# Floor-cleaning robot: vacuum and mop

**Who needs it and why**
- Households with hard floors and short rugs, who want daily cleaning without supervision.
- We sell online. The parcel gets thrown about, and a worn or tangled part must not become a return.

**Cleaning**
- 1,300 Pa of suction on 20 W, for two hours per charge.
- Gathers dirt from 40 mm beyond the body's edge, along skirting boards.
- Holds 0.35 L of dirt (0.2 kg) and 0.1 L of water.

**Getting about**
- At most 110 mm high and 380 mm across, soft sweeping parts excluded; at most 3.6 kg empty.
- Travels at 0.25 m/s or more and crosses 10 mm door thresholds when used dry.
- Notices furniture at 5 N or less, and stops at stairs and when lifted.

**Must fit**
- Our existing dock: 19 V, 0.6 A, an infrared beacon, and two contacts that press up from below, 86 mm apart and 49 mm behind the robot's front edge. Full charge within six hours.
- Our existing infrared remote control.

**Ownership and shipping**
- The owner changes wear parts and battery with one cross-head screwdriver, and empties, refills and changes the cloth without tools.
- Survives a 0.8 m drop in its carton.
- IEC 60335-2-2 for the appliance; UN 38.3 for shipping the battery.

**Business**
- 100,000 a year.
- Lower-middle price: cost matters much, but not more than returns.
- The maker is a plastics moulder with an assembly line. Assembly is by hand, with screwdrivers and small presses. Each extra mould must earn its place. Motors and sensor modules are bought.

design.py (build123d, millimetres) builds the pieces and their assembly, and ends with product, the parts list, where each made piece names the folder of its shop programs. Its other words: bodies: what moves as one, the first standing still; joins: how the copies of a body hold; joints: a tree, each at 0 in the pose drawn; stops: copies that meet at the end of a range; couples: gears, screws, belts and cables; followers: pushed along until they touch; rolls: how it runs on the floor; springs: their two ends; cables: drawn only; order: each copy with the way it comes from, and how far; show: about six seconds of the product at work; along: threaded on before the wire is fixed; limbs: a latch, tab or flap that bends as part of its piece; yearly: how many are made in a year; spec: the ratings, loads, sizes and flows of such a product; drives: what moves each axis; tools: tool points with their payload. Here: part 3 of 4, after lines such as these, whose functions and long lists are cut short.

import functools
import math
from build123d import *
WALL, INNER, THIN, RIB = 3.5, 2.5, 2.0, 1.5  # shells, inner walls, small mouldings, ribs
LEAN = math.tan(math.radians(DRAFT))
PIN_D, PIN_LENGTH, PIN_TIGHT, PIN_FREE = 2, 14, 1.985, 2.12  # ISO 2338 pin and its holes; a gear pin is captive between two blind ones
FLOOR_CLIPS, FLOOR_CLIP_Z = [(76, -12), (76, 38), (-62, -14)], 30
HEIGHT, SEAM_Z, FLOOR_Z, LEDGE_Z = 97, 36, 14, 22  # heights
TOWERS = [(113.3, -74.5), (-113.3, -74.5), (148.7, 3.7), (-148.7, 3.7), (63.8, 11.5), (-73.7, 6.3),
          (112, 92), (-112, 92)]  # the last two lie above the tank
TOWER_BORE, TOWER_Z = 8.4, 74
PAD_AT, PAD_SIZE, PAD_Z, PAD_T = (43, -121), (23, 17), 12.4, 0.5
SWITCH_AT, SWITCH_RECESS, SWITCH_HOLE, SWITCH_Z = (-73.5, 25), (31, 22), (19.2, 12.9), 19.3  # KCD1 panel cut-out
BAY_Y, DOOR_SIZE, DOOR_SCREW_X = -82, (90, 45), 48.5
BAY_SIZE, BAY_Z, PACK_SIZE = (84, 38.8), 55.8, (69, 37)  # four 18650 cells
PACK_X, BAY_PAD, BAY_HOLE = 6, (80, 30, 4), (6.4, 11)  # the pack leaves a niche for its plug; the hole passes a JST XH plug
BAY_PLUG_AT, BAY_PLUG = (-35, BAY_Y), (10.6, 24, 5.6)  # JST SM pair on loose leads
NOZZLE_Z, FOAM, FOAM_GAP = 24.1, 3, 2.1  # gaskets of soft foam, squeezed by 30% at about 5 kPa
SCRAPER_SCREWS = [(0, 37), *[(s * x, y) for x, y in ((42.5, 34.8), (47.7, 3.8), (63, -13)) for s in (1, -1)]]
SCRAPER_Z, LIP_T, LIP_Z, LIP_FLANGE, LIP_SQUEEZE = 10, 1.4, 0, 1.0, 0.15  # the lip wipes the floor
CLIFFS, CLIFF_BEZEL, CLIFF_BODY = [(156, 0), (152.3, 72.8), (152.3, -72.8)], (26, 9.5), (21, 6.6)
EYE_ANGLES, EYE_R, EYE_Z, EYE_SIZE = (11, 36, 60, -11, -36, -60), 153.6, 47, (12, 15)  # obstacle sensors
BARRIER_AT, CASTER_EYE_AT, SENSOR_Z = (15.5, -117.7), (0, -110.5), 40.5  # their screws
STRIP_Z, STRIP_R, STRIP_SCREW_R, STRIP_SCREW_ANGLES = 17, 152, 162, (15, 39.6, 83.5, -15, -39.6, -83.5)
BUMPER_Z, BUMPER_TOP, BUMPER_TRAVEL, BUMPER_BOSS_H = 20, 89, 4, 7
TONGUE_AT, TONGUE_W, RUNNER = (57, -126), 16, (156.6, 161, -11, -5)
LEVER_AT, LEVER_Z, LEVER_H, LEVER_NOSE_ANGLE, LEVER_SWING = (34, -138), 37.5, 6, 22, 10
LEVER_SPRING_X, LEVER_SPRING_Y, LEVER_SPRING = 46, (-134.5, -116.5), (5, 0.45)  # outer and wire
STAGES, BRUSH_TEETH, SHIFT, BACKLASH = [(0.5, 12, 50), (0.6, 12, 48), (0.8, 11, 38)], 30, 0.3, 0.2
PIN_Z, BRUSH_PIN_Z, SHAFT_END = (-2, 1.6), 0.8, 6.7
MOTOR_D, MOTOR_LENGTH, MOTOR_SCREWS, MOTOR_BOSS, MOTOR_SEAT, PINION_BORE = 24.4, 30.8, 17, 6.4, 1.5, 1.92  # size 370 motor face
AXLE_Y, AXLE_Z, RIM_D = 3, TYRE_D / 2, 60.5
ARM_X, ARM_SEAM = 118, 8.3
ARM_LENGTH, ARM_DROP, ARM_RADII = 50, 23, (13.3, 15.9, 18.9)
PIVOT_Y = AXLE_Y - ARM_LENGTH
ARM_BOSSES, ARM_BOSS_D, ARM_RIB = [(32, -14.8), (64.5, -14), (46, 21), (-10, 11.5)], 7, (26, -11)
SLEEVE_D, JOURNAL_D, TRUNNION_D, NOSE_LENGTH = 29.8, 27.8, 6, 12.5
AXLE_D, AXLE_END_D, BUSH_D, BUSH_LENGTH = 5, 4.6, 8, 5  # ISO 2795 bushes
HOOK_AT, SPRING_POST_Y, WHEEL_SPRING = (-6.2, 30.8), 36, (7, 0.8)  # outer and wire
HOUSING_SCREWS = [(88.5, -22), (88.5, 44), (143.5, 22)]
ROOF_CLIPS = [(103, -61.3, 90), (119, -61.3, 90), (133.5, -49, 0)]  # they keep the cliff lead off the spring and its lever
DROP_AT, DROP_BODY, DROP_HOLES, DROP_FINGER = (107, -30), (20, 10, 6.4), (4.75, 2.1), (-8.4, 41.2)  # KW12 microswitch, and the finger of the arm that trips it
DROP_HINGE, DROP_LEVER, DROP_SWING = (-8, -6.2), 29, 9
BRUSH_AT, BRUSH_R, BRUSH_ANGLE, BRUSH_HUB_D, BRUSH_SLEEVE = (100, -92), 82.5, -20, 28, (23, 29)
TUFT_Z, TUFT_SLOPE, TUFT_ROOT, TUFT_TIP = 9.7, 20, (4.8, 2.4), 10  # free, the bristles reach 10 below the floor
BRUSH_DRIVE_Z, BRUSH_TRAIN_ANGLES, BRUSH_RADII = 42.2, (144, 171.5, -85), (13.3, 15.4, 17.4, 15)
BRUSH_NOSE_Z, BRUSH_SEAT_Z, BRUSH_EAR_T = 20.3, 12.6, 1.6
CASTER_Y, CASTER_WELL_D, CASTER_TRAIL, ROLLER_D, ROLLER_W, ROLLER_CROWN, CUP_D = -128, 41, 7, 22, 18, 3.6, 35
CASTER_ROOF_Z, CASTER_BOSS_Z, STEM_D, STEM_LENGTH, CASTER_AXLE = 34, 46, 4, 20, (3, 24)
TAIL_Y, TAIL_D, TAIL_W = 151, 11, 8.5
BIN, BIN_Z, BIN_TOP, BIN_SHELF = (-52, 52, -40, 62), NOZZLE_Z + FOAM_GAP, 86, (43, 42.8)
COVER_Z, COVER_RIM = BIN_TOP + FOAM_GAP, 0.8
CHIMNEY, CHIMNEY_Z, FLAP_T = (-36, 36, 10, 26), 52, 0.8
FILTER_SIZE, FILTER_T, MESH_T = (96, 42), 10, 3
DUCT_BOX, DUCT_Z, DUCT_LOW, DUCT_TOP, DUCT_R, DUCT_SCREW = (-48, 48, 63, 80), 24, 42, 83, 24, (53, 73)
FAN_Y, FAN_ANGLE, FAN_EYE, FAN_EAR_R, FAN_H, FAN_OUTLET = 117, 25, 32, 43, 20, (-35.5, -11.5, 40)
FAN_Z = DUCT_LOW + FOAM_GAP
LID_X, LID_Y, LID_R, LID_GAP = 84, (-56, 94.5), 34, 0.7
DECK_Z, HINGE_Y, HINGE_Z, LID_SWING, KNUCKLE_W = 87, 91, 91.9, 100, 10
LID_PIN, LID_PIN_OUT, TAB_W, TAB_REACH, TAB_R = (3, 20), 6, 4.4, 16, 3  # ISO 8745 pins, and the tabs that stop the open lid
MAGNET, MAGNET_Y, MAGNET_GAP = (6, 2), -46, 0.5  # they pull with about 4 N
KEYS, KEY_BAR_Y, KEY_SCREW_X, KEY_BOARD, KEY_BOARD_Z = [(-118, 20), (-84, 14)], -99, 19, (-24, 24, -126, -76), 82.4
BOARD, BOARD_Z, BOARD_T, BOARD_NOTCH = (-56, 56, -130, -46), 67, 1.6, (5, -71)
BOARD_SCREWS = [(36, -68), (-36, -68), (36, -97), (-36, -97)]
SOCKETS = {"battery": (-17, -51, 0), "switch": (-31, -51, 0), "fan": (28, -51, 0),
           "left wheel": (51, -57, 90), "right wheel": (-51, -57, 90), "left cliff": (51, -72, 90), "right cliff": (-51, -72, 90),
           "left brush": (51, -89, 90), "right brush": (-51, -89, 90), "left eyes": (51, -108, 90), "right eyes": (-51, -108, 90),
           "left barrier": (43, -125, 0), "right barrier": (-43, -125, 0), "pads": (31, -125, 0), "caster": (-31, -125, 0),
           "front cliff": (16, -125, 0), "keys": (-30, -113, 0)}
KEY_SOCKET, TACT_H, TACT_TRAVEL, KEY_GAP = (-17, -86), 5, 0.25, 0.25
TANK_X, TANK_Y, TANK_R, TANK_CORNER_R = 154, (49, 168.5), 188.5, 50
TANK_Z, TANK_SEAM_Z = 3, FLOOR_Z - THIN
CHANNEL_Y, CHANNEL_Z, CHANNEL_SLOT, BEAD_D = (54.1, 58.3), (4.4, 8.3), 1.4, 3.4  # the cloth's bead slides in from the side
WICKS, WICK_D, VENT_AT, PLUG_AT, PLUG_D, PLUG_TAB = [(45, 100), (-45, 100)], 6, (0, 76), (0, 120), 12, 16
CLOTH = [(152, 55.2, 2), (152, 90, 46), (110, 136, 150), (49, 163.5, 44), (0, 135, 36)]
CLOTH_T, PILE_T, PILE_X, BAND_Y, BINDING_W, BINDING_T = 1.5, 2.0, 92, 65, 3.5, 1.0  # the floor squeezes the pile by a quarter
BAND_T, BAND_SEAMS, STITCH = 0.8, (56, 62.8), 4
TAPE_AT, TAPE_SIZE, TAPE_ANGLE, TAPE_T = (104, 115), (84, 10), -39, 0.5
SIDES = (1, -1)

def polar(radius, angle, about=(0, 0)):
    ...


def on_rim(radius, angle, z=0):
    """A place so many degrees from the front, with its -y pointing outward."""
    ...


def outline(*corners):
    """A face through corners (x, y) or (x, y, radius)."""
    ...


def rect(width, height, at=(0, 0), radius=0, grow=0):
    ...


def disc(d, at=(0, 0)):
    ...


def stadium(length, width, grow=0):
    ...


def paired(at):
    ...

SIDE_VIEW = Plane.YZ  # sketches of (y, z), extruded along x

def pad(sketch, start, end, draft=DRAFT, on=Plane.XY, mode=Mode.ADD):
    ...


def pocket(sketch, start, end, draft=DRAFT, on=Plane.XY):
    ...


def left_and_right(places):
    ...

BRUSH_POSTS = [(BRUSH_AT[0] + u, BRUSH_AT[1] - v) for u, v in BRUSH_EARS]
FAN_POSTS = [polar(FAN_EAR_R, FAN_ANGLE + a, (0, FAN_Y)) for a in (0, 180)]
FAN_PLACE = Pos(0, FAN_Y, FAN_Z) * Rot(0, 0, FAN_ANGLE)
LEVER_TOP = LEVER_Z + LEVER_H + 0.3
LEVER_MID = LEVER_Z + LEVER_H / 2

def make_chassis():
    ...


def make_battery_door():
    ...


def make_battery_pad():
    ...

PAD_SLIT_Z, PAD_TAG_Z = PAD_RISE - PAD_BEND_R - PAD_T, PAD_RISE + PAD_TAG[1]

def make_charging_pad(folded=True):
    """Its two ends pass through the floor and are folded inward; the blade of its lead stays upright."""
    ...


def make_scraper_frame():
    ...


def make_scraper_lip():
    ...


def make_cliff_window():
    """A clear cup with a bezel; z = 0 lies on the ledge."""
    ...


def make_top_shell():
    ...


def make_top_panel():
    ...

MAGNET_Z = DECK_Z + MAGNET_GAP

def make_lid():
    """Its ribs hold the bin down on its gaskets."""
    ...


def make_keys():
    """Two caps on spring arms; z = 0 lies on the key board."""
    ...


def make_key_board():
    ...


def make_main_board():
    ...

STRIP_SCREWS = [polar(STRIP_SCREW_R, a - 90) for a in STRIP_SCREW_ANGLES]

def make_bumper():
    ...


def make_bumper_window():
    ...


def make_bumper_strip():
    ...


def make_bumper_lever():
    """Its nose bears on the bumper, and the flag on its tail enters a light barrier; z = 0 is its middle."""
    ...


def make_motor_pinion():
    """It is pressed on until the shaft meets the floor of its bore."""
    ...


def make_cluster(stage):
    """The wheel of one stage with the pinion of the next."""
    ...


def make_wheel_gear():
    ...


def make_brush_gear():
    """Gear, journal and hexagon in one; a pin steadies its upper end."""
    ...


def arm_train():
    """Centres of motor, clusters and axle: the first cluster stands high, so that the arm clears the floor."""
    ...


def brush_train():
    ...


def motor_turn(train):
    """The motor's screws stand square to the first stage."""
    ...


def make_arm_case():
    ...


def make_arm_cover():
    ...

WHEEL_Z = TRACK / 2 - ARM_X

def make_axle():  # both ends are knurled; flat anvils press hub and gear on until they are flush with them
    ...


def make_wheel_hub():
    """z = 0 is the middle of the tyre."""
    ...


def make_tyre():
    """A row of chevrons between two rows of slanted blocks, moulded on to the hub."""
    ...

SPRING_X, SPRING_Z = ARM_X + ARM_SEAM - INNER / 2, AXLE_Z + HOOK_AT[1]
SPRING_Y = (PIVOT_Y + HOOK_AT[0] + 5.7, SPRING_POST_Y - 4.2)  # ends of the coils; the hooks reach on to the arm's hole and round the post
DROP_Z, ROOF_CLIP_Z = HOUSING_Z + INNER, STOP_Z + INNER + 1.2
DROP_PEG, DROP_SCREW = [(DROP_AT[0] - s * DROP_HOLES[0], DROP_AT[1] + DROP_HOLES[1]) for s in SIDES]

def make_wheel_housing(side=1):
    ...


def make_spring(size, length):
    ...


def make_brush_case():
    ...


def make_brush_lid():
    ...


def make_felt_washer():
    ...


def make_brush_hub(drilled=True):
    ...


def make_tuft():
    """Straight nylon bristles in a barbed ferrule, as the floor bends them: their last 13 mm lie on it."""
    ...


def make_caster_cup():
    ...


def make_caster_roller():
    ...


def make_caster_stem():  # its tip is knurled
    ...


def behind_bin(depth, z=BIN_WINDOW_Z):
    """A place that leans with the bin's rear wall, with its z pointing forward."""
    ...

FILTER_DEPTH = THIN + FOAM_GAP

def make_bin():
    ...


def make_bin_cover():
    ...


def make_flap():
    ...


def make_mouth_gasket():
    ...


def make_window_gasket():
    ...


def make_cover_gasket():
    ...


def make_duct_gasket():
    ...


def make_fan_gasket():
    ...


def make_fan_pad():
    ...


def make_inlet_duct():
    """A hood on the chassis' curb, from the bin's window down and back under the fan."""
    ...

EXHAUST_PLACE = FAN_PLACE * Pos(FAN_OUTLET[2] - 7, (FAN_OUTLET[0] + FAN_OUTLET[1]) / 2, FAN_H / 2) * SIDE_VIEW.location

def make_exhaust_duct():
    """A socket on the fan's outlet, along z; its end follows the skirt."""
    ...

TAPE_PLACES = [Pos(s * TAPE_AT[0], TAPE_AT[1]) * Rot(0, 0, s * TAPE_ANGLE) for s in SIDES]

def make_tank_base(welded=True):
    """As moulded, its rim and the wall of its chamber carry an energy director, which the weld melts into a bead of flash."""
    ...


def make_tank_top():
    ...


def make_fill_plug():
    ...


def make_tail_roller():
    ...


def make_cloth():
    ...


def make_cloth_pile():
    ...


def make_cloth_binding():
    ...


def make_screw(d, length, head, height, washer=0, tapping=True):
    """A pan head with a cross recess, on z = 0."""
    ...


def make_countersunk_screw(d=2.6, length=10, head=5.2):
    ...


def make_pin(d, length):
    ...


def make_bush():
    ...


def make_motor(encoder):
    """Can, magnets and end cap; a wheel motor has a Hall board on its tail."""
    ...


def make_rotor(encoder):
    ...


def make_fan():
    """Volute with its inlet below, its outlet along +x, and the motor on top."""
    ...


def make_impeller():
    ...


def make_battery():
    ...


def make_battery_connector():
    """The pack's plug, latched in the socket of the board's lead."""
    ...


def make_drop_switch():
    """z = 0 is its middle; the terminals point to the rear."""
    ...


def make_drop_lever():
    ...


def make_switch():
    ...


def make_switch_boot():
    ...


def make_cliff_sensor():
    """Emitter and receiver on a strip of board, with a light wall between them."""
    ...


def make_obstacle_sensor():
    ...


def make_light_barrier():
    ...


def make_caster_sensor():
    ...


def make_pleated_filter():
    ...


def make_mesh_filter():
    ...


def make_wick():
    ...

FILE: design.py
def make_cloth_band():
    """Keder tape: two seams hold its flag under the cloth's leading edge, and its bead lies on the lips of the tank's channel."""
    (half, edge, _), under = CLOTH[0], TANK_Z - CLOTH_T
    bead = (edge - BAND_T + BEAD_D / 2 - 0.1, CHANNEL_Z[0] + BEAD_D / 2)
    flag = outline((edge - BAND_T, bead[1]), (edge - BAND_T, under - BAND_T, BAND_T), (BAND_Y, under - BAND_T), (BAND_Y, under), (edge, under), (edge, bead[1]))
    with BuildPart() as p:
        pad([flag, disc(BEAD_D, bead)], -half, half, 0, SIDE_VIEW)
        pocket([rect(STITCH - 1, 0.6, (x + STITCH / 2, y)) for y in BAND_SEAMS for x in range(-half, half, STITCH)], under - BAND_T, under - BAND_T + 0.2, 0)
    return p.part


def make_tape():
    with BuildPart() as p:
        pad(stadium(*TAPE_SIZE), 0, TAPE_T, 0)
    return p.part


# ---------------------------------------------------------------- places
FLIP = Rot(180, 0, 0)
WHEEL_RATIO = math.prod(wheel / pinion for _, pinion, wheel in STAGES)
BRUSH_RATIO = WHEEL_RATIO * BRUSH_TEETH / STAGES[2][2]


def arm_place(side):
    return Plane((side * ARM_X, PIVOT_Y, AXLE_Z), (0, 1, 0), (side, 0, 0)).location


def brush_place(side):
    return Plane((side * BRUSH_AT[0], BRUSH_AT[1], BRUSH_DRIVE_Z), (side, 0, 0), (0, 0, -1)).location


def gear_places(place, side, train, out_teeth, out_turn):
    """Motor pinion, clusters and output gear, each turned into mesh with the next."""
    centres, turns = [(u, side * v) for u, v in train], [out_turn]
    for k in (2, 1, 0):
        wheel, pinion = out_teeth if k == 2 else STAGES[k][2], STAGES[k][1]
        way = math.degrees(math.atan2(centres[k][1] - centres[k + 1][1], centres[k][0] - centres[k + 1][0]))
        turns.insert(0, way + 180 - 180 / pinion + (way - turns[0]) * wheel / pinion)
    return [place * Pos(*at) * Rot(0, 0, turn) for at, turn in zip(centres, turns)]


TRAINS = [*[gear_places(arm_place(s), s, arm_train(), STAGES[2][2], 0) for s in SIDES],
          *[gear_places(brush_place(s), s, brush_train(), BRUSH_TEETH, -BRUSH_ANGLE) for s in SIDES]]
MOTORS = [place(s) * Pos(train[0][0], s * train[0][1]) * Rot(0, 0, s * motor_turn(train) - 90 * (1 + s)) for place, train in ((arm_place, arm_train()), (brush_place, brush_train())) for s in SIDES]
WHEELS = [train[3] * Pos(0, 0, WHEEL_Z) for train in TRAINS[:2]]
BRUSHES = [Pos(*at) * Rot(0, 0, BRUSH_ANGLE) for at in paired(BRUSH_AT)]
CLIFF_PLACES = [on_rim(*c, LEDGE_Z) for c in CLIFFS]
EYES = [on_rim(EYE_R, a, EYE_Z) for a in EYE_ANGLES]
BARRIERS = [Pos(*at, SENSOR_Z) * Rot(0, 0, turn) for at, turn in zip(paired(BARRIER_AT), (0, 180))]
DROP_SWITCHES = [Pos(*at, DROP_Z + DROP_BODY[2] / 2) * Rot(0, turn, 0) for at, turn in zip(paired(DROP_AT), (0, 180))]
ALONG_X, ALONG_Y = Rot(0, 90, 0), Rot(-90, 0, 0)
CASTER_AXIS = (0, CASTER_Y - CASTER_TRAIL, ROLLER_D / 2)


def at_height(places, z, turn=Location()):
    return [Pos(*at, z) * turn for at in places]


if __name__ == "__main__":
    screw, small_screw = make_screw(2.9, 9.5, 5.5, 2.4), make_screw(2.2, 6.5, 4.2, 1.8)
    washer_screw, motor_screw = make_screw(2.9, 6.5, 5.8, 2.6, washer=8.4), make_screw(2.5, 4, 5, 2.1, tapping=False)
    brush_screw, lid_pin, magnet, window_gasket = make_screw(2.9, 9.5, 5.8, 2.6, washer=8.4), make_pin(*LID_PIN), make_pin(*MAGNET), make_window_gasket()
    flat_screw, pin, bush, pinion = make_countersunk_screw(), make_pin(PIN_D, PIN_LENGTH), make_bush(), make_motor_pinion()
    first_cluster, second_cluster, wheel_gear, brush_gear = make_cluster(0), make_cluster(1), make_wheel_gear(), make_brush_gear()
    wheel_motor, wheel_rotor, brush_motor, brush_rotor = make_motor(True), make_rotor(True), make_motor(False), make_rotor(False)
    axle, hub, tyre, brush_hub, tuft, felt = make_axle(), make_wheel_hub(), make_tyre(), make_brush_hub(), make_tuft(), make_felt_washer()
    wheel_spring, lever_spring = make_spring(WHEEL_SPRING, SPRING_Y[1] - SPRING_Y[0]), make_spring(LEVER_SPRING, LEVER_SPRING_Y[1] - LEVER_SPRING_Y[0])
    charging_pad, cliff_window, cliff_sensor, eye, barrier = make_charging_pad(), make_cliff_window(), make_cliff_sensor(), make_obstacle_sensor(), make_light_barrier()
    fan_pad, wick, tape = make_fan_pad(), make_wick(), make_tape()
    drop_switch, drop_lever, drop_screw = make_drop_switch(), make_drop_lever(), make_screw(2.2, 13, 4.2, 1.8)
    assembly = Compound(children=[
        Location() * make_chassis(),  # Chassis-1
        Location() * make_top_shell(),  # Top shell-1
        Location() * make_top_panel(),  # Top panel-1
        *[at * screw for at in at_height(TOWERS, TOWER_Z - INNER, FLIP)],  # Shell screw
        Location() * make_lid(),  # Lid-1
        *[Pos(s * (LID_X + LID_PIN_OUT - LID_PIN[1]), HINGE_Y, HINGE_Z) * Rot(0, s * 90, 0) * lid_pin for s in SIDES],  # Lid pin
        *[Pos(0, MAGNET_Y, z) * magnet for z in (MAGNET_Z, DECK_Z - MAGNET[1])],  # Lid magnet
        Pos(0, 0, KEY_BOARD_Z + BOARD_T) * make_keys(),  # Keys-1
        Pos(0, 0, KEY_BOARD_Z) * make_key_board(),  # Key board-1
        *[at * screw for at in at_height(paired((KEY_SCREW_X, KEY_BAR_Y)), KEY_BOARD_Z, FLIP)],  # Key screw
        Pos(0, 0, BOARD_Z) * make_main_board(),  # Main board-1
        *[at * screw for at in at_height(BOARD_SCREWS, BOARD_Z + BOARD_T)],  # Board screw
        Pos(PACK_X, BAY_Y, BAY_Z - PACK_SIZE[1] / 2) * make_battery(),  # Battery-1
        Pos(*BAY_PLUG_AT, FLOOR_Z + THIN + BAY_PAD[2]) * make_battery_connector(),  # Battery connector-1
        Pos(0, BAY_Y, FLOOR_Z + THIN) * make_battery_pad(),  # Battery pad-1
        Location() * make_battery_door(),  # Battery door-1
        *[at * screw for at in at_height(paired((DOOR_SCREW_X, BAY_Y)), FLOOR_Z + THIN, FLIP)],  # Door screw
        *[Pos(*at, PAD_Z) * Rot(0, 0, turn) * charging_pad for at, turn in zip(paired(PAD_AT), (0, 180))],  # Charging pad
        Pos(*SWITCH_AT, SWITCH_Z) * FLIP * make_switch(),  # Rocker switch-1
        Pos(*SWITCH_AT, SWITCH_Z) * FLIP * make_switch_boot(),  # Switch boot-1
        *[at * cliff_window for at in CLIFF_PLACES],  # Cliff window
        *[at * cliff_sensor for at in CLIFF_PLACES],  # Cliff sensor
        *[at * eye for at in EYES],  # Obstacle sensor
        *[at * barrier for at in BARRIERS],  # Light barrier
        Pos(*CASTER_EYE_AT, SENSOR_Z) * make_caster_sensor(),  # Caster sensor-1
        *[at * small_screw for at in at_height([CASTER_EYE_AT, *paired(BARRIER_AT)], SENSOR_Z + RIB)],  # Sensor screw
        Location() * make_scraper_lip(),  # Scraper lip-1
        Location() * make_scraper_frame(),  # Scraper frame-1
        *[at * flat_screw for at in at_height(SCRAPER_SCREWS, SCRAPER_Z + 0.1, FLIP)],  # Scraper screw
        Location() * make_bumper(),  # Bumper-1
        Location() * make_bumper_window(),  # Bumper window-1
        Location() * make_bumper_strip(),  # Bumper strip-1
        *[at * small_screw for at in at_height(STRIP_SCREWS, STRIP_Z + 1.2, FLIP)],  # Strip screw
        *[at * washer_screw for at in at_height(paired(TONGUE_AT), BUMPER_TOP - WALL - 0.3, FLIP)],  # Tongue screw
        Pos(*LEVER_AT, LEVER_MID) * make_bumper_lever(1),  # Left bumper lever-1
        Pos(-LEVER_AT[0], LEVER_AT[1], LEVER_MID) * Rot(0, 0, 180) * make_bumper_lever(-1),  # Right bumper lever-1
        *[at * washer_screw for at in at_height(paired(LEVER_AT), LEVER_TOP)],  # Lever screw
        *[at * lever_spring for at in at_height(paired((LEVER_SPRING_X, LEVER_SPRING_Y[0])), LEVER_MID, ALONG_Y)],  # Lever spring
        arm_place(1) * make_arm_case(1),  # Left arm case-1
        arm_place(-1) * make_arm_case(-1),  # Right arm case-1
        arm_place(1) * make_arm_cover(1),  # Left arm cover-1
        arm_place(-1) * make_arm_cover(-1),  # Right arm cover-1
        *[arm_place(s) * Pos(u, s * v, ARM_SEAM + 1.8) * small_screw for s in SIDES for u, v in ARM_BOSSES],  # Arm screw
        *[at * wheel_motor for at in MOTORS[:2]],  # Wheel motor
        *[train[0] * wheel_rotor for train in TRAINS[:2]],  # Wheel motor rotor
        *[at * brush_motor for at in MOTORS[2:]],  # Brush motor
        *[train[0] * brush_rotor for train in TRAINS[2:]],  # Brush motor rotor
        *[at * Pos(s * MOTOR_SCREWS / 2, 0, MOTOR_SEAT) * motor_screw for at in MOTORS for s in SIDES],  # Motor screw
        *[train[0] * pinion for train in TRAINS],  # Motor pinion
        *[train[1] * first_cluster for train in TRAINS],  # First cluster gear
        *[train[2] * second_cluster for train in TRAINS],  # Second cluster gear
        *[at * Pos(0, 0, z) * pin for train in TRAINS for at, z in zip(train[1:], PIN_Z)],  # Gear pin
        *[train[3] * wheel_gear for train in TRAINS[:2]],  # Wheel gear
        *[train[3] * axle for train in TRAINS[:2]],  # Axle
        *[train[3] * Pos(0, 0, z) * bush for train in TRAINS[:2] for z in (-NOSE_LENGTH, THIN - BUSH_LENGTH)],  # Axle bush
        *[at * hub for at in WHEELS],  # Wheel hub
        *[at * tyre for at in WHEELS],  # Tyre
        Location() * make_wheel_housing(1),  # Left wheel housing-1
        Location() * make_wheel_housing(-1),  # Right wheel housing-1
        *[at * screw for at in at_height(left_and_right(HOUSING_SCREWS), AXLE_Z + INNER)],  # Housing screw
        *[at * wheel_spring for at in at_height(paired((SPRING_X, SPRING_Y[0])), SPRING_Z, ALONG_Y)],  # Suspension spring
        *[at * washer_screw for at in at_height(paired((SPRING_X, SPRING_POST_Y)), SPRING_Z + 0.6)],  # Spring screw
        *[at * drop_switch for at in DROP_SWITCHES],  # Drop switch
        *[at * Pos(*DROP_HINGE) * Rot(0, 0, -DROP_SWING) * drop_lever for at in DROP_SWITCHES],  # Drop switch lever
        *[at * drop_screw for at in at_height(paired(DROP_SCREW), DROP_Z + DROP_BODY[2])],  # Drop switch screw
        brush_place(1) * make_brush_case(1),  # Left brush case-1
        brush_place(-1) * make_brush_case(-1),  # Right brush case-1
        brush_place(1) * make_brush_lid(1),  # Left brush lid-1
        brush_place(-1) * make_brush_lid(-1),  # Right brush lid-1
        *[at * screw for at in at_height(left_and_right(BRUSH_POSTS), BRUSH_DRIVE_Z)],  # Brush drive screw
        *[train[3] * brush_gear for train in TRAINS[2:]],  # Brush gear
        *[train[3] * Pos(0, 0, BRUSH_PIN_Z) * pin for train in TRAINS[2:]],  # Brush pin
        *[at * felt for at in at_height(paired(BRUSH_AT), BRUSH_NOSE_Z - 1.5)],  # Felt washer
        *[at * brush_hub for at in BRUSHES],  # Brush hub
        *[at * Rot(0, 0, 120 * k) * tuft for at in BRUSHES for k in range(3)],  # Bristle tuft
        *[at * brush_screw for at in at_height(paired(BRUSH_AT), BRUSH_SEAT_Z - 1.4, FLIP)],  # Brush screw
        Pos(0, CASTER_Y) * make_caster_cup(),  # Caster cup-1
        Pos(0, CASTER_Y, CASTER_BOSS_Z + 0.2) * make_caster_stem(),  # Caster stem-1
        Pos(*CASTER_AXIS) * ALONG_X * Pos(0, 0, -CASTER_AXLE[1] / 2) * make_pin(*CASTER_AXLE),  # Caster axle-1
        Pos(*CASTER_AXIS) * ALONG_X * make_caster_roller(),  # Caster roller-1
        Pos(0, 0, NOZZLE_Z) * make_mouth_gasket(),  # Mouth gasket-1
        Location() * make_bin(),  # Dust bin-1
        Location() * make_bin_cover(),  # Bin cover-1
        Pos(0, 0, COVER_Z - FOAM) * make_cover_gasket(),  # Cover gasket-1
        Pos(0, 0, CHIMNEY_Z) * make_flap(),  # Flap-1
        behind_bin(FILTER_DEPTH) * make_pleated_filter(),  # Pleated filter-1
        behind_bin(FILTER_DEPTH + FILTER_T) * make_mesh_filter(),  # Mesh filter-1
        *[behind_bin(depth) * window_gasket for depth in (-FOAM_GAP, THIN)],  # Window gasket
        Pos(0, 0, DUCT_Z - FOAM) * make_duct_gasket(),  # Duct gasket-1
        Location() * make_inlet_duct(),  # Inlet duct-1
        *[at * screw for at in at_height(paired(DUCT_SCREW), DUCT_Z + 4 + THIN)],  # Duct screw
        Pos(0, FAN_Y, DUCT_LOW) * make_fan_gasket(),  # Fan gasket-1
        *[at * fan_pad for at in at_height(FAN_POSTS, FAN_Z)],  # Fan pad

        FAN_PLACE * make_fan(),  # Fan-1
        FAN_PLACE * make_impeller(),  # Fan impeller-1
        *[at * screw for at in at_height(FAN_POSTS, FAN_Z + 2 * THIN - 0.3)],  # Fan screw
        EXHAUST_PLACE * make_exhaust_duct(),  # Exhaust duct-1
        Location() * make_tank_base(),  # Tank base-1
        Location() * make_tank_top(),  # Tank top-1
        Pos(*PLUG_AT, FLOOR_Z - 1.6) * make_fill_plug(),  # Fill plug-1
        *[at * wick for at in at_height(WICKS, TANK_Z - 0.3)],  # Wick
        Pos(-PIN_LENGTH / 2, TAIL_Y, TAIL_D / 2) * ALONG_X * pin,  # Tail pin-1
        Pos(0, TAIL_Y, TAIL_D / 2) * ALONG_X * make_tail_roller(),  # Tail roller-1
        *[at * Pos(0, 0, TANK_Z) * tape for at in TAPE_PLACES],  # Hook tape
        *[at * Pos(0, 0, TANK_Z - TAPE_T) * tape for at in TAPE_PLACES],  # Loop tape
        Pos(0, 0, TANK_Z - CLOTH_T) * make_cloth(),  # Mop cloth-1
        Location() * make_cloth_pile(),  # Mop pile-1
        Location() * make_cloth_band(),  # Mop band-1
        Pos(0, 0, TANK_Z - CLOTH_T - BINDING_T) * make_cloth_binding(),  # Mop binding-1
    ])


# ---------------------------------------------------------------- product
def made(material, finish, *names, **more):
    return {name: {"folder": name.lower().replace(" ", "_"), "material": material, "finish": finish, **more} for name in names}


def bought(what, *names, **more):
    return {name: {"bought": what, **more} for name in names}


def copies(name, *numbers):
    return [f"{name}-{n}" for n in numbers]


def every(name, count):
    return copies(name, *range(1, count + 1))


def tapping(d, start, length):
    return [{"male": True, "d": d, "pitch": -0.45 * d, "from": [0, 0, -start], "to": [0, 0, -length]}]


def spot(place, x=0, y=0, z=0):
    return [round(v, 3) for v in (place * Pos(x, y, z)).position]


def put(names, way=None, travel=None, **more):
    return {"put": [names] if isinstance(names, str) else names, **({"from": list(way), "travel": travel} if way else {}), **more}


def group(name, *steps):
    return {"group": name, "steps": list(steps)}


BLACK, GLOSS, STEEL = "#1c1c1e plastic", "#0e0e10 plastic", "zinc steel"
MOTOR_THREADS = [{"male": False, "d": 2.5, "pitch": 0.45, "from": [s * MOTOR_SCREWS / 2, 0, 0], "to": [s * MOTOR_SCREWS / 2, 0, -3]} for s in SIDES]
WHEEL_MOTOR = "brushed DC motor RS-370 12 V 5000 rpm 3 W, with knurled shaft, suppression capacitors and Hall encoder"
BRUSH_MOTOR = "brushed DC motor RC-370 12 V 7300 rpm 2 W, with knurled shaft and suppression capacitors"
BLOWER = "brushless DC fan motor with volute and impeller, 14.4 V 12 W 15000 rpm 1300 Pa, with ball bearings, driver and Hall speed signal"
MICROSWITCH = "subminiature microswitch KW12 30 V 0.1 A, with a long sprung lever"
PIECES = {
    **made("ABS", BLACK, "Chassis", "Top shell", "Battery door", "Scraper frame", "Bumper", "Bumper strip", "Left wheel housing", "Right wheel housing",
           "Left arm case", "Right arm case", "Left arm cover", "Right arm cover", "Wheel hub", "Inlet duct", "Exhaust duct"),
    **made("ABS", GLOSS, "Lid"),
    **made("PC", GLOSS, "Top panel"),
    **made("PC", GLOSS, "Bumper window"),  # a grade that is black to the eye and clear to infrared
    **made("PC", "#b9bcc0 plastic", "Keys"),
    **made("PC", "clear", "Cliff window", "Dust bin", "Bin cover"),
    **made("PC", "#e4e6e8 plastic", "Tank top"),
    **made("PC", "#e4e6e8 plastic", "Tank base", set=True),  # the weld melts its energy director
    **made("acetal (POM)", "white plastic", "Motor pinion", "Second cluster gear", "Tail roller"),
    **made("acetal (POM)", BLACK, "Left bumper lever", "Right bumper lever"),  # carbon black, which stops infrared
    **made("acetal (POM)", BLACK, "Caster cup", "Left brush case", "Right brush case", "Left brush lid", "Right brush lid"),
    **made("PA6", "#e6dfc8 plastic", "First cluster gear", "Wheel gear", "Brush gear"),
    **made("PA6", BLACK, "Caster roller"),
    **made("PP", "#2a2a2c plastic", "Brush hub"),
    **made("TPE", "black rubber", "Tyre", "Scraper lip"),
    **made("silicone", "white rubber", "Fill plug"),
    **made("rubber EPDM", "black rubber", "Fan pad", "Flap"),
    **made("foam", "dark grey foam", "Battery pad", "Mouth gasket", "Cover gasket", "Window gasket", "Duct gasket", "Fan gasket"),
    **made("felt", "grey felt", "Felt washer"),
    **made("fabric", "#b4b4b4 fabric", "Mop cloth"),
    **made("fabric", "#d2d2d2 fabric", "Mop pile", "Mop binding"),
    **made("brass C260", "nickel", "Charging pad", set=True),  # held by their folded ends
    **made("cold-heading steel C10C", "nickel", "Axle", "Caster stem"),
    **made("spring steel", "steel", "Suspension spring", "Lever spring"),
    **made("FR4", "green", "Main board", "Key board"),
    **bought("TAPPING 2.9x9.5", "Shell screw", "Key screw", "Board screw", "Door screw", "Housing screw", "Brush drive screw", "Duct screw", "Fan screw"),
    **bought("TAPPING 2.2x6.5", "Sensor screw", "Strip screw", "Arm screw"),
    **bought("TAPPING 2.2x13", "Drop switch screw"),
    **bought("ISO7045 M2.5x4", "Motor screw"),  # ordered with a locking patch
    **bought("washer-head tapping screw 2.9 x 6.5", "Tongue screw", "Lever screw", "Spring screw", material="steel", finish=STEEL, grams=0.8, threads=tapping(2.9, 0, 6.5)),
    **bought("washer-head tapping screw 2.9 x 9.5", "Brush screw", material="steel", finish=STEEL, grams=0.9, threads=tapping(2.9, 0, 9.5)),
    **bought("countersunk tapping screw 2.6 x 10", "Scraper screw", material="steel", finish=STEEL, grams=0.5, threads=tapping(2.6, 1.3, 10)),
    **bought(f"ISO2338 {PIN_D}x{PIN_LENGTH}", "Gear pin", "Brush pin"),
    **bought(f"ISO2338 {PIN_D}x{PIN_LENGTH}", "Tail pin", material="stainless steel 304"),
    **bought("ISO2338 %dx%d" % CASTER_AXLE, "Caster axle", material="stainless steel 304"),
    **bought("grooved pin ISO 8745 %d x %d" % LID_PIN, "Lid pin", material="steel", finish=STEEL, grams=1.1),
    **bought("MAGNET %dx%d" % MAGNET, "Lid magnet"),
    **bought("JST SM 3-pole connector 3 A, in-line plug and socket", "Battery connector", material="PA6", finish="black plastic", grams=2),
    **bought(MICROSWITCH, "Drop switch", material="PBT-GF30", finish="black plastic", grams=2),
    **bought(MICROSWITCH, "Drop switch lever", material="stainless steel 304", finish="steel", grams=0.3),
    **bought("SWITCH rocker", "Rocker switch", finish="black plastic"),
    **bought("dust boot for KCD1 rocker switch", "Switch boot", material="silicone", finish="clear", grams=1),
    **bought("oil-filled sintered bronze bush 5 x 8 x 5", "Axle bush", material="sintered bronze", finish="bronze", grams=1),
    **bought(WHEEL_MOTOR, "Wheel motor", material="steel", finish=STEEL, grams=38, threads=MOTOR_THREADS),
    **bought(WHEEL_MOTOR, "Wheel motor rotor", material="steel", finish="steel", grams=18),
    **bought(BRUSH_MOTOR, "Brush motor", material="steel", finish=STEEL, grams=34, threads=MOTOR_THREADS),
    **bought(BRUSH_MOTOR, "Brush motor rotor", material="steel", finish="steel", grams=17),
    **bought(BLOWER, "Fan", material="PBT-GF30", finish="#d8d8d4 plastic", grams=100),
    **bought(BLOWER, "Fan impeller", material="PBT-GF30", finish="white plastic", grams=40),
    **bought("lithium-ion battery pack 4S 18650 14.4 V 3.0 Ah, with protection board and thermistor", "Battery", finish="#2a62c8 plastic", grams=205),
    **bought("infrared reflective cliff sensor module 3.3 V", "Cliff sensor", finish="black plastic", grams=2),
    **bought("infrared obstacle sensor module 3.3 V, with 38 kHz receiver", "Obstacle sensor", finish="#1d5a32 plastic", grams=3),
    **bought("slotted photo interrupter sensor module 3.3 V, 5 mm gap", "Light barrier", finish="black plastic", grams=1.5),
    **bought("infrared reflective sensor module 3.3 V", "Caster sensor", finish="#1d5a32 plastic", grams=1.5),
    **bought("nylon bristle tuft 0.15 mm", "Bristle tuft", material="PA6", finish="#3a3a3c plastic", grams=0.6, flexible=True),
    **bought("pleated fine filter 96 x 42 x 10", "Pleated filter", material="paper", finish="white", grams=14),
    **bought("nylon mesh filter in its frame 96 x 42", "Mesh filter", material="PA6", finish="#39424e plastic", grams=6),
    **bought("fibre wick 6 x 7", "Wick", material="felt", finish="white felt", grams=0.1),
    **bought("polyester keder tape with a 3.4 mm bead", "Mop band", material="fabric", finish="#b4b4b4 fabric", grams=4),
    **bought("hook-and-loop tape 10 mm, the hook side self-adhesive", "Hook tape", "Loop tape", material="fabric", finish="#c8c8c8 fabric", grams=0.3),
}

UP, DOWN, X, Y = (0, 0, 1), (0, 0, -1), (1, 0, 0), (0, 1, 0)
BODIES = {"frame": ["Chassis-1"],
          "bumper": ["Bumper-1", "Bumper window-1", "Bumper strip-1", *every("Strip screw", 6)],
          "caster": ["Caster cup-1", "Caster stem-1", "Caster axle-1"], "caster roller": ["Caster roller-1"], "tail roller": ["Tail roller-1"],
          "impeller": ["Fan impeller-1"], "lid": ["Lid-1", "Lid magnet-1", *every("Lid pin", 2)],
          "bin": ["Dust bin-1", "Bin cover-1", "Cover gasket-1", "Window gasket-2", "Flap-1", "Pleated filter-1", "Mesh filter-1"]}
JOINTS = [
    # A blow from the side also turns the bumper by up to 1.3 degrees in its slots
    {"name": "bumper", "type": "slide", "on": "frame", "moves": "bumper", "at": [0, TONGUE_AT[1], BUMPER_TOP], "axis": Y, "range": [0, BUMPER_TRAVEL]},
    {"name": "caster swivel", "type": "hinge", "on": "frame", "moves": "caster", "at": [0, CASTER_Y, CASTER_BOSS_Z], "axis": UP},
    {"name": "caster roller", "type": "hinge", "on": "caster", "moves": "caster roller", "at": CASTER_AXIS, "axis": X},
    {"name": "tail roller", "type": "hinge", "on": "frame", "moves": "tail roller", "at": [0, TAIL_Y, TAIL_D / 2], "axis": X},
    {"name": "fan", "type": "hinge", "on": "frame", "moves": "impeller", "at": [0, FAN_Y, FAN_Z + FAN_H], "axis": UP},
    {"name": "lid", "type": "hinge", "on": "frame", "moves": "lid", "at": [0, HINGE_Y, HINGE_Z], "axis": [-1, 0, 0], "range": [0, LID_SWING], "holds_by": "hand"},
    {"name": "bin", "type": "slide", "on": "frame", "moves": "bin", "at": [0, 0, BIN_Z], "axis": UP, "range": [0, 75], "after": {"lid": LID_SWING}, "comes_out": True, "holds_by": "hand"},
]
STOPS = [{"joint": "bumper", "at": at, "between": ["Bumper-1", "Top shell-1"]} for at in (0, BUMPER_TRAVEL)]
STOPS += [{"joint": "lid", "at": at, "between": ["Lid-1", "Top shell-1"]} for at in (0, LID_SWING)]
STOPS += [{"joint": "bin", "at": 0, "between": ["Dust bin-1", "Chassis-1"]}]
# The tank's halves are welded ultrasonically, and the top panel is bonded with die-cut tape
# Boot and plug are rubber, stretched on or squeezed in
JOINS = [["Top panel-1", "Top shell-1", "glue"], ["Bumper window-1", "Bumper-1", "glue"], ["Lid magnet-1", "Lid-1", "glue"], ["Lid magnet-2", "Top shell-1", "glue"],
         ["Battery connector-1", "Battery pad-1", "rests"], ["Cover gasket-1", "Bin cover-1", "glue"], ["Window gasket-2", "Dust bin-1", "glue"], ["Duct gasket-1", "Inlet duct-1", "glue"],
         ["Battery pad-1", "Battery door-1", "glue"], ["Rocker switch-1", "Chassis-1", "snap"], ["Switch boot-1", "Rocker switch-1", "press"],
         ["Caster stem-1", "Caster cup-1", "press"], ["Caster axle-1", "Caster cup-1", "snap"],
         ["Mouth gasket-1", "Chassis-1", "glue"], ["Window gasket-1", "Inlet duct-1", "glue"], ["Fan gasket-1", "Inlet duct-1", "glue"],
         ["Exhaust duct-1", "Fan-1", "press"], ["Bin cover-1", "Dust bin-1", "snap"], ["Flap-1", "Dust bin-1", "glue"],
         ["Tank top-1", "Tank base-1", "weld"], ["Tank base-1", "Chassis-1", "snap"], ["Fill plug-1", "Tank top-1", "press"],
         *[[f"Mop {part}-1", "Mop cloth-1", "sew"] for part in ("pile", "band", "binding")],
         *[join for n in (1, 2, 3) for join in ([f"Cliff window-{n}", "Chassis-1", "glue"], [f"Cliff sensor-{n}", f"Cliff window-{n}", "glue"])]]
COUPLES, FOLLOWERS, SPRINGS, DRIVES, WHEEL_STEPS, BRUSH_STEPS, LAST_STEPS = [], [], [], [], [], [], []


def gear_train(name, carrier, n, axis, out, out_teeth, rotor):
    """Bodies, hinges and meshes from the output gear back to the motor's rotor."""
    stages = [("second cluster", [f"Second cluster gear-{n}"], out_teeth / STAGES[2][1]),
              ("first cluster", [f"First cluster gear-{n}"], STAGES[1][2] / STAGES[1][1]),
              ("rotor", [f"Motor pinion-{n}", rotor], STAGES[0][2] / STAGES[0][1])]
    JOINTS.append({"name": name, "type": "hinge", "on": carrier, "moves": name, "at": spot(TRAINS[n - 1][3]), "axis": axis})
    driver = name
    for (part, members, ratio), place in zip(stages, TRAINS[n - 1][2::-1]):
        BODIES[f"{name} {part}"] = members
        JOINTS.append({"name": f"{name} {part}", "type": "hinge", "on": carrier, "moves": f"{name} {part}", "at": spot(place), "axis": axis})
        COUPLES.append({"follows": f"{name} {part}", "drive": driver, "ratio": -ratio, "between": [members[0], out]})
        driver, out = f"{name} {part}", members[0]
    JOINS.append([f"Motor pinion-{n}", rotor, "press"])


for n, (s, hand) in enumerate(zip(SIDES, ("left", "right")), 1):
    Hand, outward, inward, b = hand.title(), (s, 0, 0), (-s, 0, 0), n + 2
    case, cover, housing, lever = [f"{Hand} {part}-1" for part in ("arm case", "arm cover", "wheel housing", "bumper lever")]
    tub, lid = f"{Hand} brush case-1", f"{Hand} brush lid-1"
    pins, brush_pins = copies("Gear pin", 2 * n - 1, 2 * n), copies("Gear pin", 2 * b - 1, 2 * b)
    bushes, arm_screws = copies("Axle bush", 2 * n - 1, 2 * n), copies("Arm screw", *range(4 * n - 3, 4 * n + 1))
    motor_screws_, tufts = copies("Motor screw", 2 * n - 1, 2 * n), copies("Bristle tuft", 3 * n - 2, 3 * n - 1, 3 * n)

    # Sprung arm and drive wheel
    BODIES[f"{hand} arm"] = [case, cover, f"Wheel motor-{n}", *pins, *bushes, *arm_screws, *motor_screws_]
    BODIES[f"{hand} wheel"] = [f"{part}-{n}" for part in ("Axle", "Wheel gear", "Wheel hub", "Tyre")]
    JOINTS.append({"name": f"{hand} suspension", "type": "hinge", "on": "frame", "moves": f"{hand} arm", "at": [s * ARM_X, PIVOT_Y, AXLE_Z], "axis": [-1, 0, 0], "range": [0, ARM_DROP], "lifted": True,
                   **({"after": {"right brush": 60}} if s < 0 else {})})
    STOPS += [{"joint": f"{hand} suspension", "at": 0, "between": [cover, housing]}, {"joint": f"{hand} suspension", "at": ARM_DROP, "between": [case, "Chassis-1"]}]
    SPRINGS.append({"copy": f"Suspension spring-{n}", "from": [f"{hand} arm", [s * SPRING_X, SPRING_Y[0], SPRING_Z]], "to": ["frame", [s * SPRING_X, SPRING_Y[1], SPRING_Z]]})
    gear_train(f"{hand} wheel", f"{hand} arm", n, X, f"Wheel gear-{n}", STAGES[2][2], f"Wheel motor rotor-{n}")
    DRIVES.append({"joint": f"{hand} wheel", "by": [f"Wheel motor-{n}", f"Wheel motor rotor-{n}"], "rated": 0.1, "peak": 0.4, "speed": round(5000 * 6 / WHEEL_RATIO)})
    JOINS += [[part, case, "press"] for part in pins + bushes]
    JOINS += [[f"Axle-{n}", f"Wheel gear-{n}", "press"], [f"Axle-{n}", f"Wheel hub-{n}", "press"], [f"Tyre-{n}", f"Wheel hub-{n}", "overmould"]]

    # The finger of the arm trips the drop switch when the wheel hangs by 17 mm
    BODIES[f"{hand} drop lever"] = [f"Drop switch lever-{n}"]
    JOINTS.append({"name": f"{hand} drop switch", "type": "hinge", "on": "frame", "moves": f"{hand} drop lever", "at": spot(DROP_SWITCHES[n - 1], *DROP_HINGE), "axis": (0, 0, s), "range": [0, DROP_SWING]})
    FOLLOWERS.append({"joint": f"{hand} drop switch", "between": [f"Drop switch lever-{n}", case], "toward": -1})

    # Side brush; its front tip sweeps inward
    BODIES[f"{hand} brush"] = [f"{part}-{n}" for part in ("Brush gear", "Brush pin", "Brush hub", "Brush screw")] + tufts
    gear_train(f"{hand} brush", "frame", b, (0, 0, -s), f"Brush gear-{n}", BRUSH_TEETH, f"Brush motor rotor-{n}")
    DRIVES.append({"joint": f"{hand} brush", "by": [f"Brush motor-{n}", f"Brush motor rotor-{n}"], "rated": 0.04, "peak": 0.2, "speed": round(7300 * 6 / BRUSH_RATIO)})
    JOINS += [[part, lid, "press"] for part in brush_pins] + [[tuft_, f"Brush hub-{n}", "press"] for tuft_ in tufts] + [[f"Brush pin-{n}", f"Brush gear-{n}", "press"]]

    # Bumper lever
    BODIES[f"{hand} lever"] = [lever]
    JOINTS.append({"name": f"{hand} lever", "type": "hinge", "on": "frame", "moves": f"{hand} lever", "at": [s * LEVER_AT[0], LEVER_AT[1], LEVER_MID], "axis": (0, 0, s), "range": [0, LEVER_SWING]})
    FOLLOWERS.append({"joint": f"{hand} lever", "between": [lever, "Bumper-1"], "toward": -1})
    SPRINGS.append({"copy": f"Lever spring-{n}", "from": [f"{hand} lever", [s * LEVER_SPRING_X, LEVER_SPRING_Y[0], LEVER_MID]], "to": ["frame", [s * LEVER_SPRING_X, LEVER_SPRING_Y[1], LEVER_MID]]})

    JOINS += [[f"Lid pin-{n}", "Lid-1", "press"], [f"Wick-{n}", "Tank base-1", "press"],
              [f"Hook tape-{n}", "Tank base-1", "glue"], [f"Loop tape-{n}", "Mop cloth-1", "sew"]]
    WHEEL_STEPS += [
        group(f"{hand} tyre", put(f"Wheel hub-{n}"), put(f"Tyre-{n}", inward, 25), put(f"Axle-{n}", outward, 20)),
        group(f"{hand} wheel module", put(case), put(bushes[0], inward, 15), put(bushes[1], outward, 15), put(pins, outward, 15),
              put([f"Wheel motor-{n}", f"Wheel motor rotor-{n}"], inward, 40), put(motor_screws_, outward, 15),
              *[put(f"{gear}-{n}", outward, 20) for gear in ("Motor pinion", "First cluster gear", "Second cluster gear")],
              put(f"@{hand} tyre", inward, 45), put(f"Wheel gear-{n}", outward, 20), put(cover, outward, 20), put(arm_screws, outward, 15)),
        put(f"@{hand} wheel module", UP, 90), put(housing, UP, 60), put(copies("Housing screw", n, n + 2, n + 4), UP, 45),
        put(f"Suspension spring-{n}", UP, 20), put(f"Spring screw-{n}", UP, 20),
        put([f"Drop switch-{n}", f"Drop switch lever-{n}"], UP, 15), put(f"Drop switch screw-{n}", UP, 20)]
    BRUSH_STEPS += [
        group(f"{hand} brush gear", put(f"Brush gear-{n}"), put(f"Brush pin-{n}", UP, 10)),
        group(f"{hand} brush drive", put(lid), put(brush_pins, DOWN, 15), put([f"Brush motor-{n}", f"Brush motor rotor-{n}"], UP, 15), put(copies("Motor screw", 2 * b - 1, 2 * b), DOWN, 15),
              *[put(f"{gear}-{b}", DOWN, 20) for gear in ("Motor pinion", "First cluster gear", "Second cluster gear")],
              put(f"@{hand} brush gear", DOWN, 20), put(tub, DOWN, 35)),
        put(f"@{hand} brush drive", UP, 70), put(copies("Brush drive screw", n, n + 2, n + 4), UP, 45)]
    LAST_STEPS += [
        group(f"{hand} side brush", put(f"Brush hub-{n}"),
              *[put(name, (Rot(0, 0, BRUSH_ANGLE + 120 * k) * Rot(0, TUFT_SLOPE, 0) * Pos(1, 0, 0)).position, 10) for k, name in enumerate(tufts)]),
        put(f"Felt washer-{n}", DOWN, 20), put(f"@{hand} side brush", DOWN, 25), put(f"Brush screw-{n}", DOWN, 15)]
DRIVES.append({"joint": "fan", "by": ["Fan-1", "Fan impeller-1"], "rated": 0.005, "peak": 0.01, "speed": 15000 * 6})

AHEAD, ALONG_BIN = (0, -1, 0), (0, LEAN, 1)
OUTLET = (*polar(1, FAN_ANGLE), 0)
ORDER = [
    put("Chassis-1"), put(every("Charging pad", 2), DOWN, 15), put("Rocker switch-1", DOWN, 30), put("Switch boot-1", DOWN, 15),
    *[step for n in (1, 2, 3) for step in (group(f"cliff {n}", put(f"Cliff window-{n}"), put(f"Cliff sensor-{n}", UP, 12)), put(f"@cliff {n}", DOWN, 30))],
    group("roller", put("Caster roller-1"), put("Caster axle-1", X, 26)), group("caster", put("Caster cup-1"), put("@roller", DOWN, 20)),
    put("@caster", DOWN, 30), put("Caster stem-1", UP, 40),
    put(["Caster sensor-1", *every("Light barrier", 2)], UP, 45), put(every("Sensor screw", 3), UP, 45),
    *BRUSH_STEPS, *WHEEL_STEPS,
    put("Mouth gasket-1", UP, 60), group("duct", put("Inlet duct-1"), put("Window gasket-1", AHEAD, 10), put("Duct gasket-1", DOWN, 10), put("Fan gasket-1", UP, 50)),
    put("@duct", UP, 60), put(every("Duct screw", 2), UP, 65), put(every("Fan pad", 2), UP, 45),
    group("fan", put(["Fan-1", "Fan impeller-1"]), put("Exhaust duct-1", OUTLET, 12)), put("@fan", UP, 45), put(every("Fan screw", 2), UP, 45),
    put(["Left bumper lever-1", "Right bumper lever-1"], UP, 50), put(every("Lever screw", 2), UP, 50), put(every("Lever spring", 2), UP, 50),
    put(every("Obstacle sensor", 6), UP, 40), put("Main board-1", UP, 25), put(every("Board screw", 4), UP, 25),
    group("bumper", put("Bumper-1"), put("Bumper window-1", AHEAD, 110)),
    group("top", put("Top shell-1"), put("Keys-1", DOWN, 70), put("Key board-1", DOWN, 60), put(every("Key screw", 2), DOWN, 70), put("Lid magnet-2", UP, 20),
          put("@bumper", DOWN, 70), put(every("Tongue screw", 2), DOWN, 80)),
    put("@top", UP, 80), put(every("Shell screw", 8), DOWN, 80), put("Bumper strip-1", DOWN, 25), put(every("Strip screw", 6), DOWN, 25),
    put("Scraper lip-1", DOWN, 20), put("Scraper frame-1", DOWN, 20), put(every("Scraper screw", 7), DOWN, 25),
    group("door", put("Battery door-1"), put("Battery pad-1", UP, 10)), put("Battery-1", DOWN, 60), put("Battery connector-1", DOWN, 20), put("@door", DOWN, 20), put(every("Door screw", 2), DOWN, 30),
    *LAST_STEPS,
    group("cover", put("Bin cover-1"), put("Cover gasket-1", DOWN, 20)),
    group("bin", put("Dust bin-1"), put("Flap-1", UP, 45), put("Window gasket-2", ALONG_BIN, 45), put("Pleated filter-1", ALONG_BIN, 50), put("Mesh filter-1", ALONG_BIN, 50), put("@cover", UP, 20)),
    put("@bin", UP, 75),
    group("lid", put("Lid-1"), put("Lid magnet-1", DOWN, 10), put("Lid pin-1", X, 16), put("Lid pin-2", (-1, 0, 0), 16)), put("@lid", UP, 15), put("Top panel-1", UP, 10),
    group("tail", put("Tail roller-1"), put("Tail pin-1", X, 16)),
    group("cloth", put("Mop cloth-1"), put(every("Loop tape", 2), UP, 5), *[put(f"Mop {part}-1", DOWN, 5) for part in ("pile", "band", "binding")]),
    group("tank", put("Tank base-1"), put(every("Wick", 2), UP, 25), put("@tail", UP, 25), put("Tank top-1", UP, 25), put("Fill plug-1", UP, 20),
          put(every("Hook tape", 2), DOWN, 10), put("@cloth", X, 2 * TANK_X + 5)),
    put("@tank", DOWN, 35),
]


def lead(d, colour, *points):
    """A cable through (x, y, z, direction), on the frame unless a body's name comes first."""
    return {"d": d, "finish": f"{colour} plastic", "through": [[p[0], list(p[1:4]), list(p[4])] if isinstance(p[0], str) else ["frame", list(p[:3]), list(p[3])] for p in points]}


def pair(d, shift, *points, third=False):
    """A red and a black lead side by side, with a white one between them if there is a third."""
    moved = lambda p, s: (*p[:-4], *(Vector(p[-4:-1]) + Vector(shift) * s), p[-1])
    return [lead(d, colour, *[moved(p, s) for p in points]) for s, colour in ((1, "red"), (-1, "black"), (0, "white"))[:2 + third]]


def from_socket(name, way, shift=0):
    """Out of a socket of the main board and over in an arch."""
    x, y, turn = SOCKETS[name]
    x, y = polar(shift, turn, (x, y))
    return (x, y, PLUG_Z, UP), (x + ARCH_R * way[0], y + ARCH_R * way[1], PLUG_Z + ARCH_R, (*way, 0))


def mirrored(s, *points):
    return [(s * x, y, z, (s * way[0], *way[1:])) for x, y, z, way in points]


def in_clip(x, y, k):
    """Through a fork on the floor, as its upper (1) or lower (-1) lead."""
    return [(x, y + along, FLOOR_CLIP_Z + 1.6 + 0.75 * k, Y) for along in (-2, 2)]


def in_niche(k, *points):
    """A core of a battery lead through (y, z, direction) beside the pack."""
    return [(BAY_PLUG_AT[0] - 0.5 + 1.5 * k, BAY_Y + y, z, way) for y, z, way in points]


PLUG_Z, ARCH_R = BOARD_Z + BOARD_T + 6, 7
NICHE_Z, BATTERY_CORES = FLOOR_Z + THIN + BAY_PAD[2] + BAY_PLUG[2] / 2, ((1, "red"), (0, "white"), (-1, "black"))
PAD_TAG_AT = (PAD_AT[0] - PAD_SIZE[0] / 2 + PAD_T / 2, PAD_AT[1], PAD_Z + PAD_TAG_Z)
# Supply rails
#   PACK   14.4 V (16.8 full), 3 A at most: battery, through the in-line connector in its bay and the board's fuse; the third lead is the thermistor's
#   VM     14.4 V, 1.3 A running: PACK through the rocker switch, which so cuts every drive
#   DOCK   19 V, 0.6 A: the two charging pads, on AWG 26 leads that suit their ZH plug; a charger chip that runs from the dock alone holds VM to 16.8 V and 0.59 A, reads the thermistor, and charges a flat pack too
#   +3V3   3.3 V, 0.2 A: converter on VM, for controller, gyroscope and keys
#   +3V3S  3.3 V, 0.08 A: +3V3 through a switch that the controller opens in standby, for all sensors
# Loads and inputs
#   wheel motors    0.15 A running, limited to 0.5 A (0.4 N m at the wheel): a DRV8870 bridge each, pulsed to 12 V; two wires, and a three-core lead for the Hall encoder
#   brush motors    0.1 A running, 0.67 A stalled, each cut off at 0.35 A (0.2 N m): a low-side MOSFET and a shunt each, pulsed to 12 V; two wires each
#   cliff sensors   three analogue inputs, a three-core lead each
#   obstacle eyes   six inputs and the dock and remote receivers, a chain of three on each side
#   light barriers and caster sensor: an input and a three-core lead each
#   drop switches   an input and two wires each, in the wheel's plug; the contact opens when the wheel hangs, and all drives stop
#   keys            two inputs and two lamps, six cores in two leads
CABLES = [
    *[lead(1.4, colour, *in_niche(k, (-BAY_PLUG[1] / 2, NICHE_Z, AHEAD), (-17, NICHE_Z + 5, UP), (-17, 40, UP), (-12, 47 - 1.5 * k, Y)),
           (PACK_X - PACK_SIZE[0] / 2, BAY_Y - 5, 47 - 1.5 * k, X)) for k, colour in BATTERY_CORES],
    # The board's lead lies folded in the niche, so that pack and connector come 35 mm out of the bay to be parted
    *[lead(1.4, colour, *in_niche(k, (BAY_PLUG[1] / 2, NICHE_Z, Y), (17, NICHE_Z + 5, UP), (17, 47, UP), (12.2, 51.8, AHEAD), (7.4, 47, DOWN), (7.4, 34, DOWN), (2.6, 29.2, AHEAD), (-2.2, 34, UP), (-2.2, BAY_Z + 1, UP)),
           (-28, -82 - 1.4 * k, 63, (1, 0.4, 0)), (-9, -70 - 1.4 * k, 62, (1, 0.5, 0)), (k, -65 - k, 69, UP), (k, -65 - k, PLUG_Z, UP),
           (-8.5 + k, -58 + k, PLUG_Z + ARCH_R - 1, (-0.77, 0.64, 0)), (SOCKETS["battery"][0] - 2.5 * k, SOCKETS["battery"][1], PLUG_Z, DOWN)) for k, colour in BATTERY_CORES],
    *[lead(1.4, "red", *from_socket("switch", (-1, 0), k), (-50, -47.5 + k, 81.6, (-1, 0.2, 0)), (-61 + k, -40, 68, (-0.1, 0.3, -1)), (-61.5, -33 + k, 44, (0, 0.4, -1)), *in_clip(*FLOOR_CLIPS[2], k),
           (-62 + k, 8, 44, (0, 1, 0.9)), (-66.5 + 2.5 * k, 19, 49, (-0.6, 0.8, 0)), (SWITCH_AT[0] + 3.5 * k, SWITCH_AT[1], SWITCH_Z + 17.1, DOWN)) for k in SIDES],
    *[lead(1.5, colour, *from_socket("fan", (1, 0), 2 * k), (50, -47.5 + k, 81.6, (1, 0.2, 0)), (69 + k, -39, 68, (0.4, 0.3, -1)), (75, -31 + k, 44, (0.1, 0.4, -1)),
           *in_clip(*FLOOR_CLIPS[0], k), *in_clip(*FLOOR_CLIPS[1], k), (75 + k, 76, 54, (-0.1, 1, 0.7)), (66 + k, 108, 69, (-0.3, 1, 0.1)), (44, 132 + k, 68, (-1, 0, 0)),
           (*spot(FAN_PLACE, 22, k, FAN_H + 2.5), [-v for v in OUTLET])) for k, colour in zip(SIDES, ("red", "black"))],
    lead(1, "red", *from_socket("pads", (0, -1), 0.75), (33, -139, 73, DOWN), (39, -130, 54, (0.2, 0.4, -1)), (39, -125, 39, (-0.1, 0.1, -1)), (*PAD_TAG_AT, DOWN)),
    lead(1, "black", *from_socket("pads", (0, -1), -0.75), (28, -139, 72, (-0.3, 0, -1)), (10, -135, 58, (-1, 0.1, 0)), (-26, -131, 58, (-1, 0.1, 0)),
         (-39, -125, 40, DOWN), (-PAD_TAG_AT[0], *PAD_TAG_AT[1:], DOWN)),
    lead(1.6, "white", *from_socket("caster", (0, -1)), (-28, -139, 72, (0.3, 0, -1)), (-12, -127, 60, (0.8, 0.6, -0.3)), (0, CASTER_EYE_AT[1] - 8, SENSOR_Z + 6, DOWN)),
    lead(1.6, "white", *from_socket("front cliff", (0, -1)), (17, -141, 70, (0, -0.2, -1)), (18.5, -144.5, 44, (0, -0.1, -1)), (14, -149.3, 34, (-0.7, -0.6, -0.35)), (4.5, -155.5, 32.5, (-1, -0.35, 0))),
    *pair(1.5, (0.7, 0.7, 0.3), (*SOCKETS["keys"][:2], PLUG_Z - 0.3, UP), (-24, -113, 80, X), (0, -112, 78, X), (9, -101, 77, Y), (0, -90, 77, (-1, 0, 0)), (-31, -76, 79, (-1, 0.2, 0.1)),
          (-40, -81, 82, (0, -1, 0.5)), (-33, -86, 86, X), (KEY_BOARD[0] + 0.8, KEY_SOCKET[1], KEY_BOARD_Z + BOARD_T + 2.4, X)),  # slack to lift the top shell
]
for n, (s, hand) in enumerate(zip(SIDES, ("left", "right"))):
    plugs = [spot(at, 0, 5, 10) for at in EYES[3 * n:3 * n + 3]]
    CABLES += [
        *[lead(d, colour, *from_socket(f"{hand} wheel", (s, 0), k), *mirrored(s, (66, -57 + k, 72, DOWN), (64, -48 + k, 52, (0, 0.5, -1))),
               (f"{hand} arm", *spot(MOTORS[n], u, v, -MOTOR_LENGTH - depth), (s, 0, 0)))
          for d, colour, k, u, v, depth in ((1.2, "red", 2, 9.4, 0, 4.5), (1.2, "black", 0, -9.4, 0, 4.5), (1.8, "blue", -4, 0, 9.4, 7.5))],
        *[lead(1, "green", *from_socket(f"{hand} wheel", (s, 0), 5 + k), *mirrored(s, (80 - k, -42, 77, (0.4, 1, -0.2)), (86 - k, -22, 74, (0.3, 1, 0)), (97 + 5 * k, -13.5 + 1.5 * k, 74, X)),
               (s * (DROP_AT[0] + 8 * k), DROP_AT[1] + DROP_BODY[1] / 2 + 3.5, DROP_Z + DROP_BODY[2] / 2, AHEAD)) for k in SIDES],
        lead(1.6, "white", *from_socket(f"{hand} cliff", (s, 0)),
             *mirrored(s, (82, -65, 72, (1, 0.25, -0.7)), *[(x, y, ROOF_CLIP_Z + 1, X if turn else Y) for x, y, turn in ROOF_CLIPS], (137, -37, 62.5, (0.6, 0.8, 0)),
                       (143, -30, 54, (0.1, 0.2, -1)), (144, -29, 42, (0, -0.2, -1)), (146.5, -40.7, 32.5, (0, -1, 0)))),
        *[lead(1.2, colour, *from_socket(f"{hand} brush", (s, 0), k), (*spot(MOTORS[n + 2], 9.4 * k * s, 0, -MOTOR_LENGTH - 4.5), (s * 0.5, 0, -1)))
          for k, colour in zip(SIDES, ("red", "black"))],
        lead(2, "white", *from_socket(f"{hand} eyes", (s, 0)), *mirrored(s, (78, -114, 76, (1, -0.4, -0.6))), (*plugs[1], DOWN)),
        *[lead(1.6, "white", (*plugs[1], UP), (*spot(on_rim(EYE_R - 11, s * (EYE_ANGLES[1] + EYE_ANGLES[k]) / 2, 72)), [b - a for a, b in zip(plugs[1], plugs[k])]), (*plugs[k], DOWN))
          for k in (0, 2)],
        lead(1.6, "white", *from_socket(f"{hand} barrier", (0, -1)), *mirrored(s, (42, -139, 73, DOWN), (32, -129, 61, (-0.7, 0.7, -0.4)), (24.3, -122, SENSOR_Z + 9.5, DOWN))),
    ]


def key_limb(name, y, d):
    """A key dips on its two arms, from the edge of the bar."""
    way = math.copysign(1, y - KEY_BAR_Y)
    root, tip = KEY_BAR_Y + 3.7 * way, y + way * (d / 2 + 1)
    dip = round(math.degrees((KEY_GAP + TACT_TRAVEL - 0.05) / abs(y - root)), 1)
    return {"name": name, "of": "Keys-1", "box": [[-d, min(root, tip), 0], [d, max(root, tip), 15]], "at": [0, root, KEY_BOARD_Z + BOARD_T + 1.5], "axis": [-way, 0, 0], "range": [0, dip]}


KEY_LIMBS = [key_limb(name, *key) for name, key in zip(("start key", "home key"), KEYS)]


def sweeping(roll, turns, **more):
    return {"roll": roll, "left brush": 360 * turns, "right brush": 360 * turns, "fan": 1800 * turns, **more}
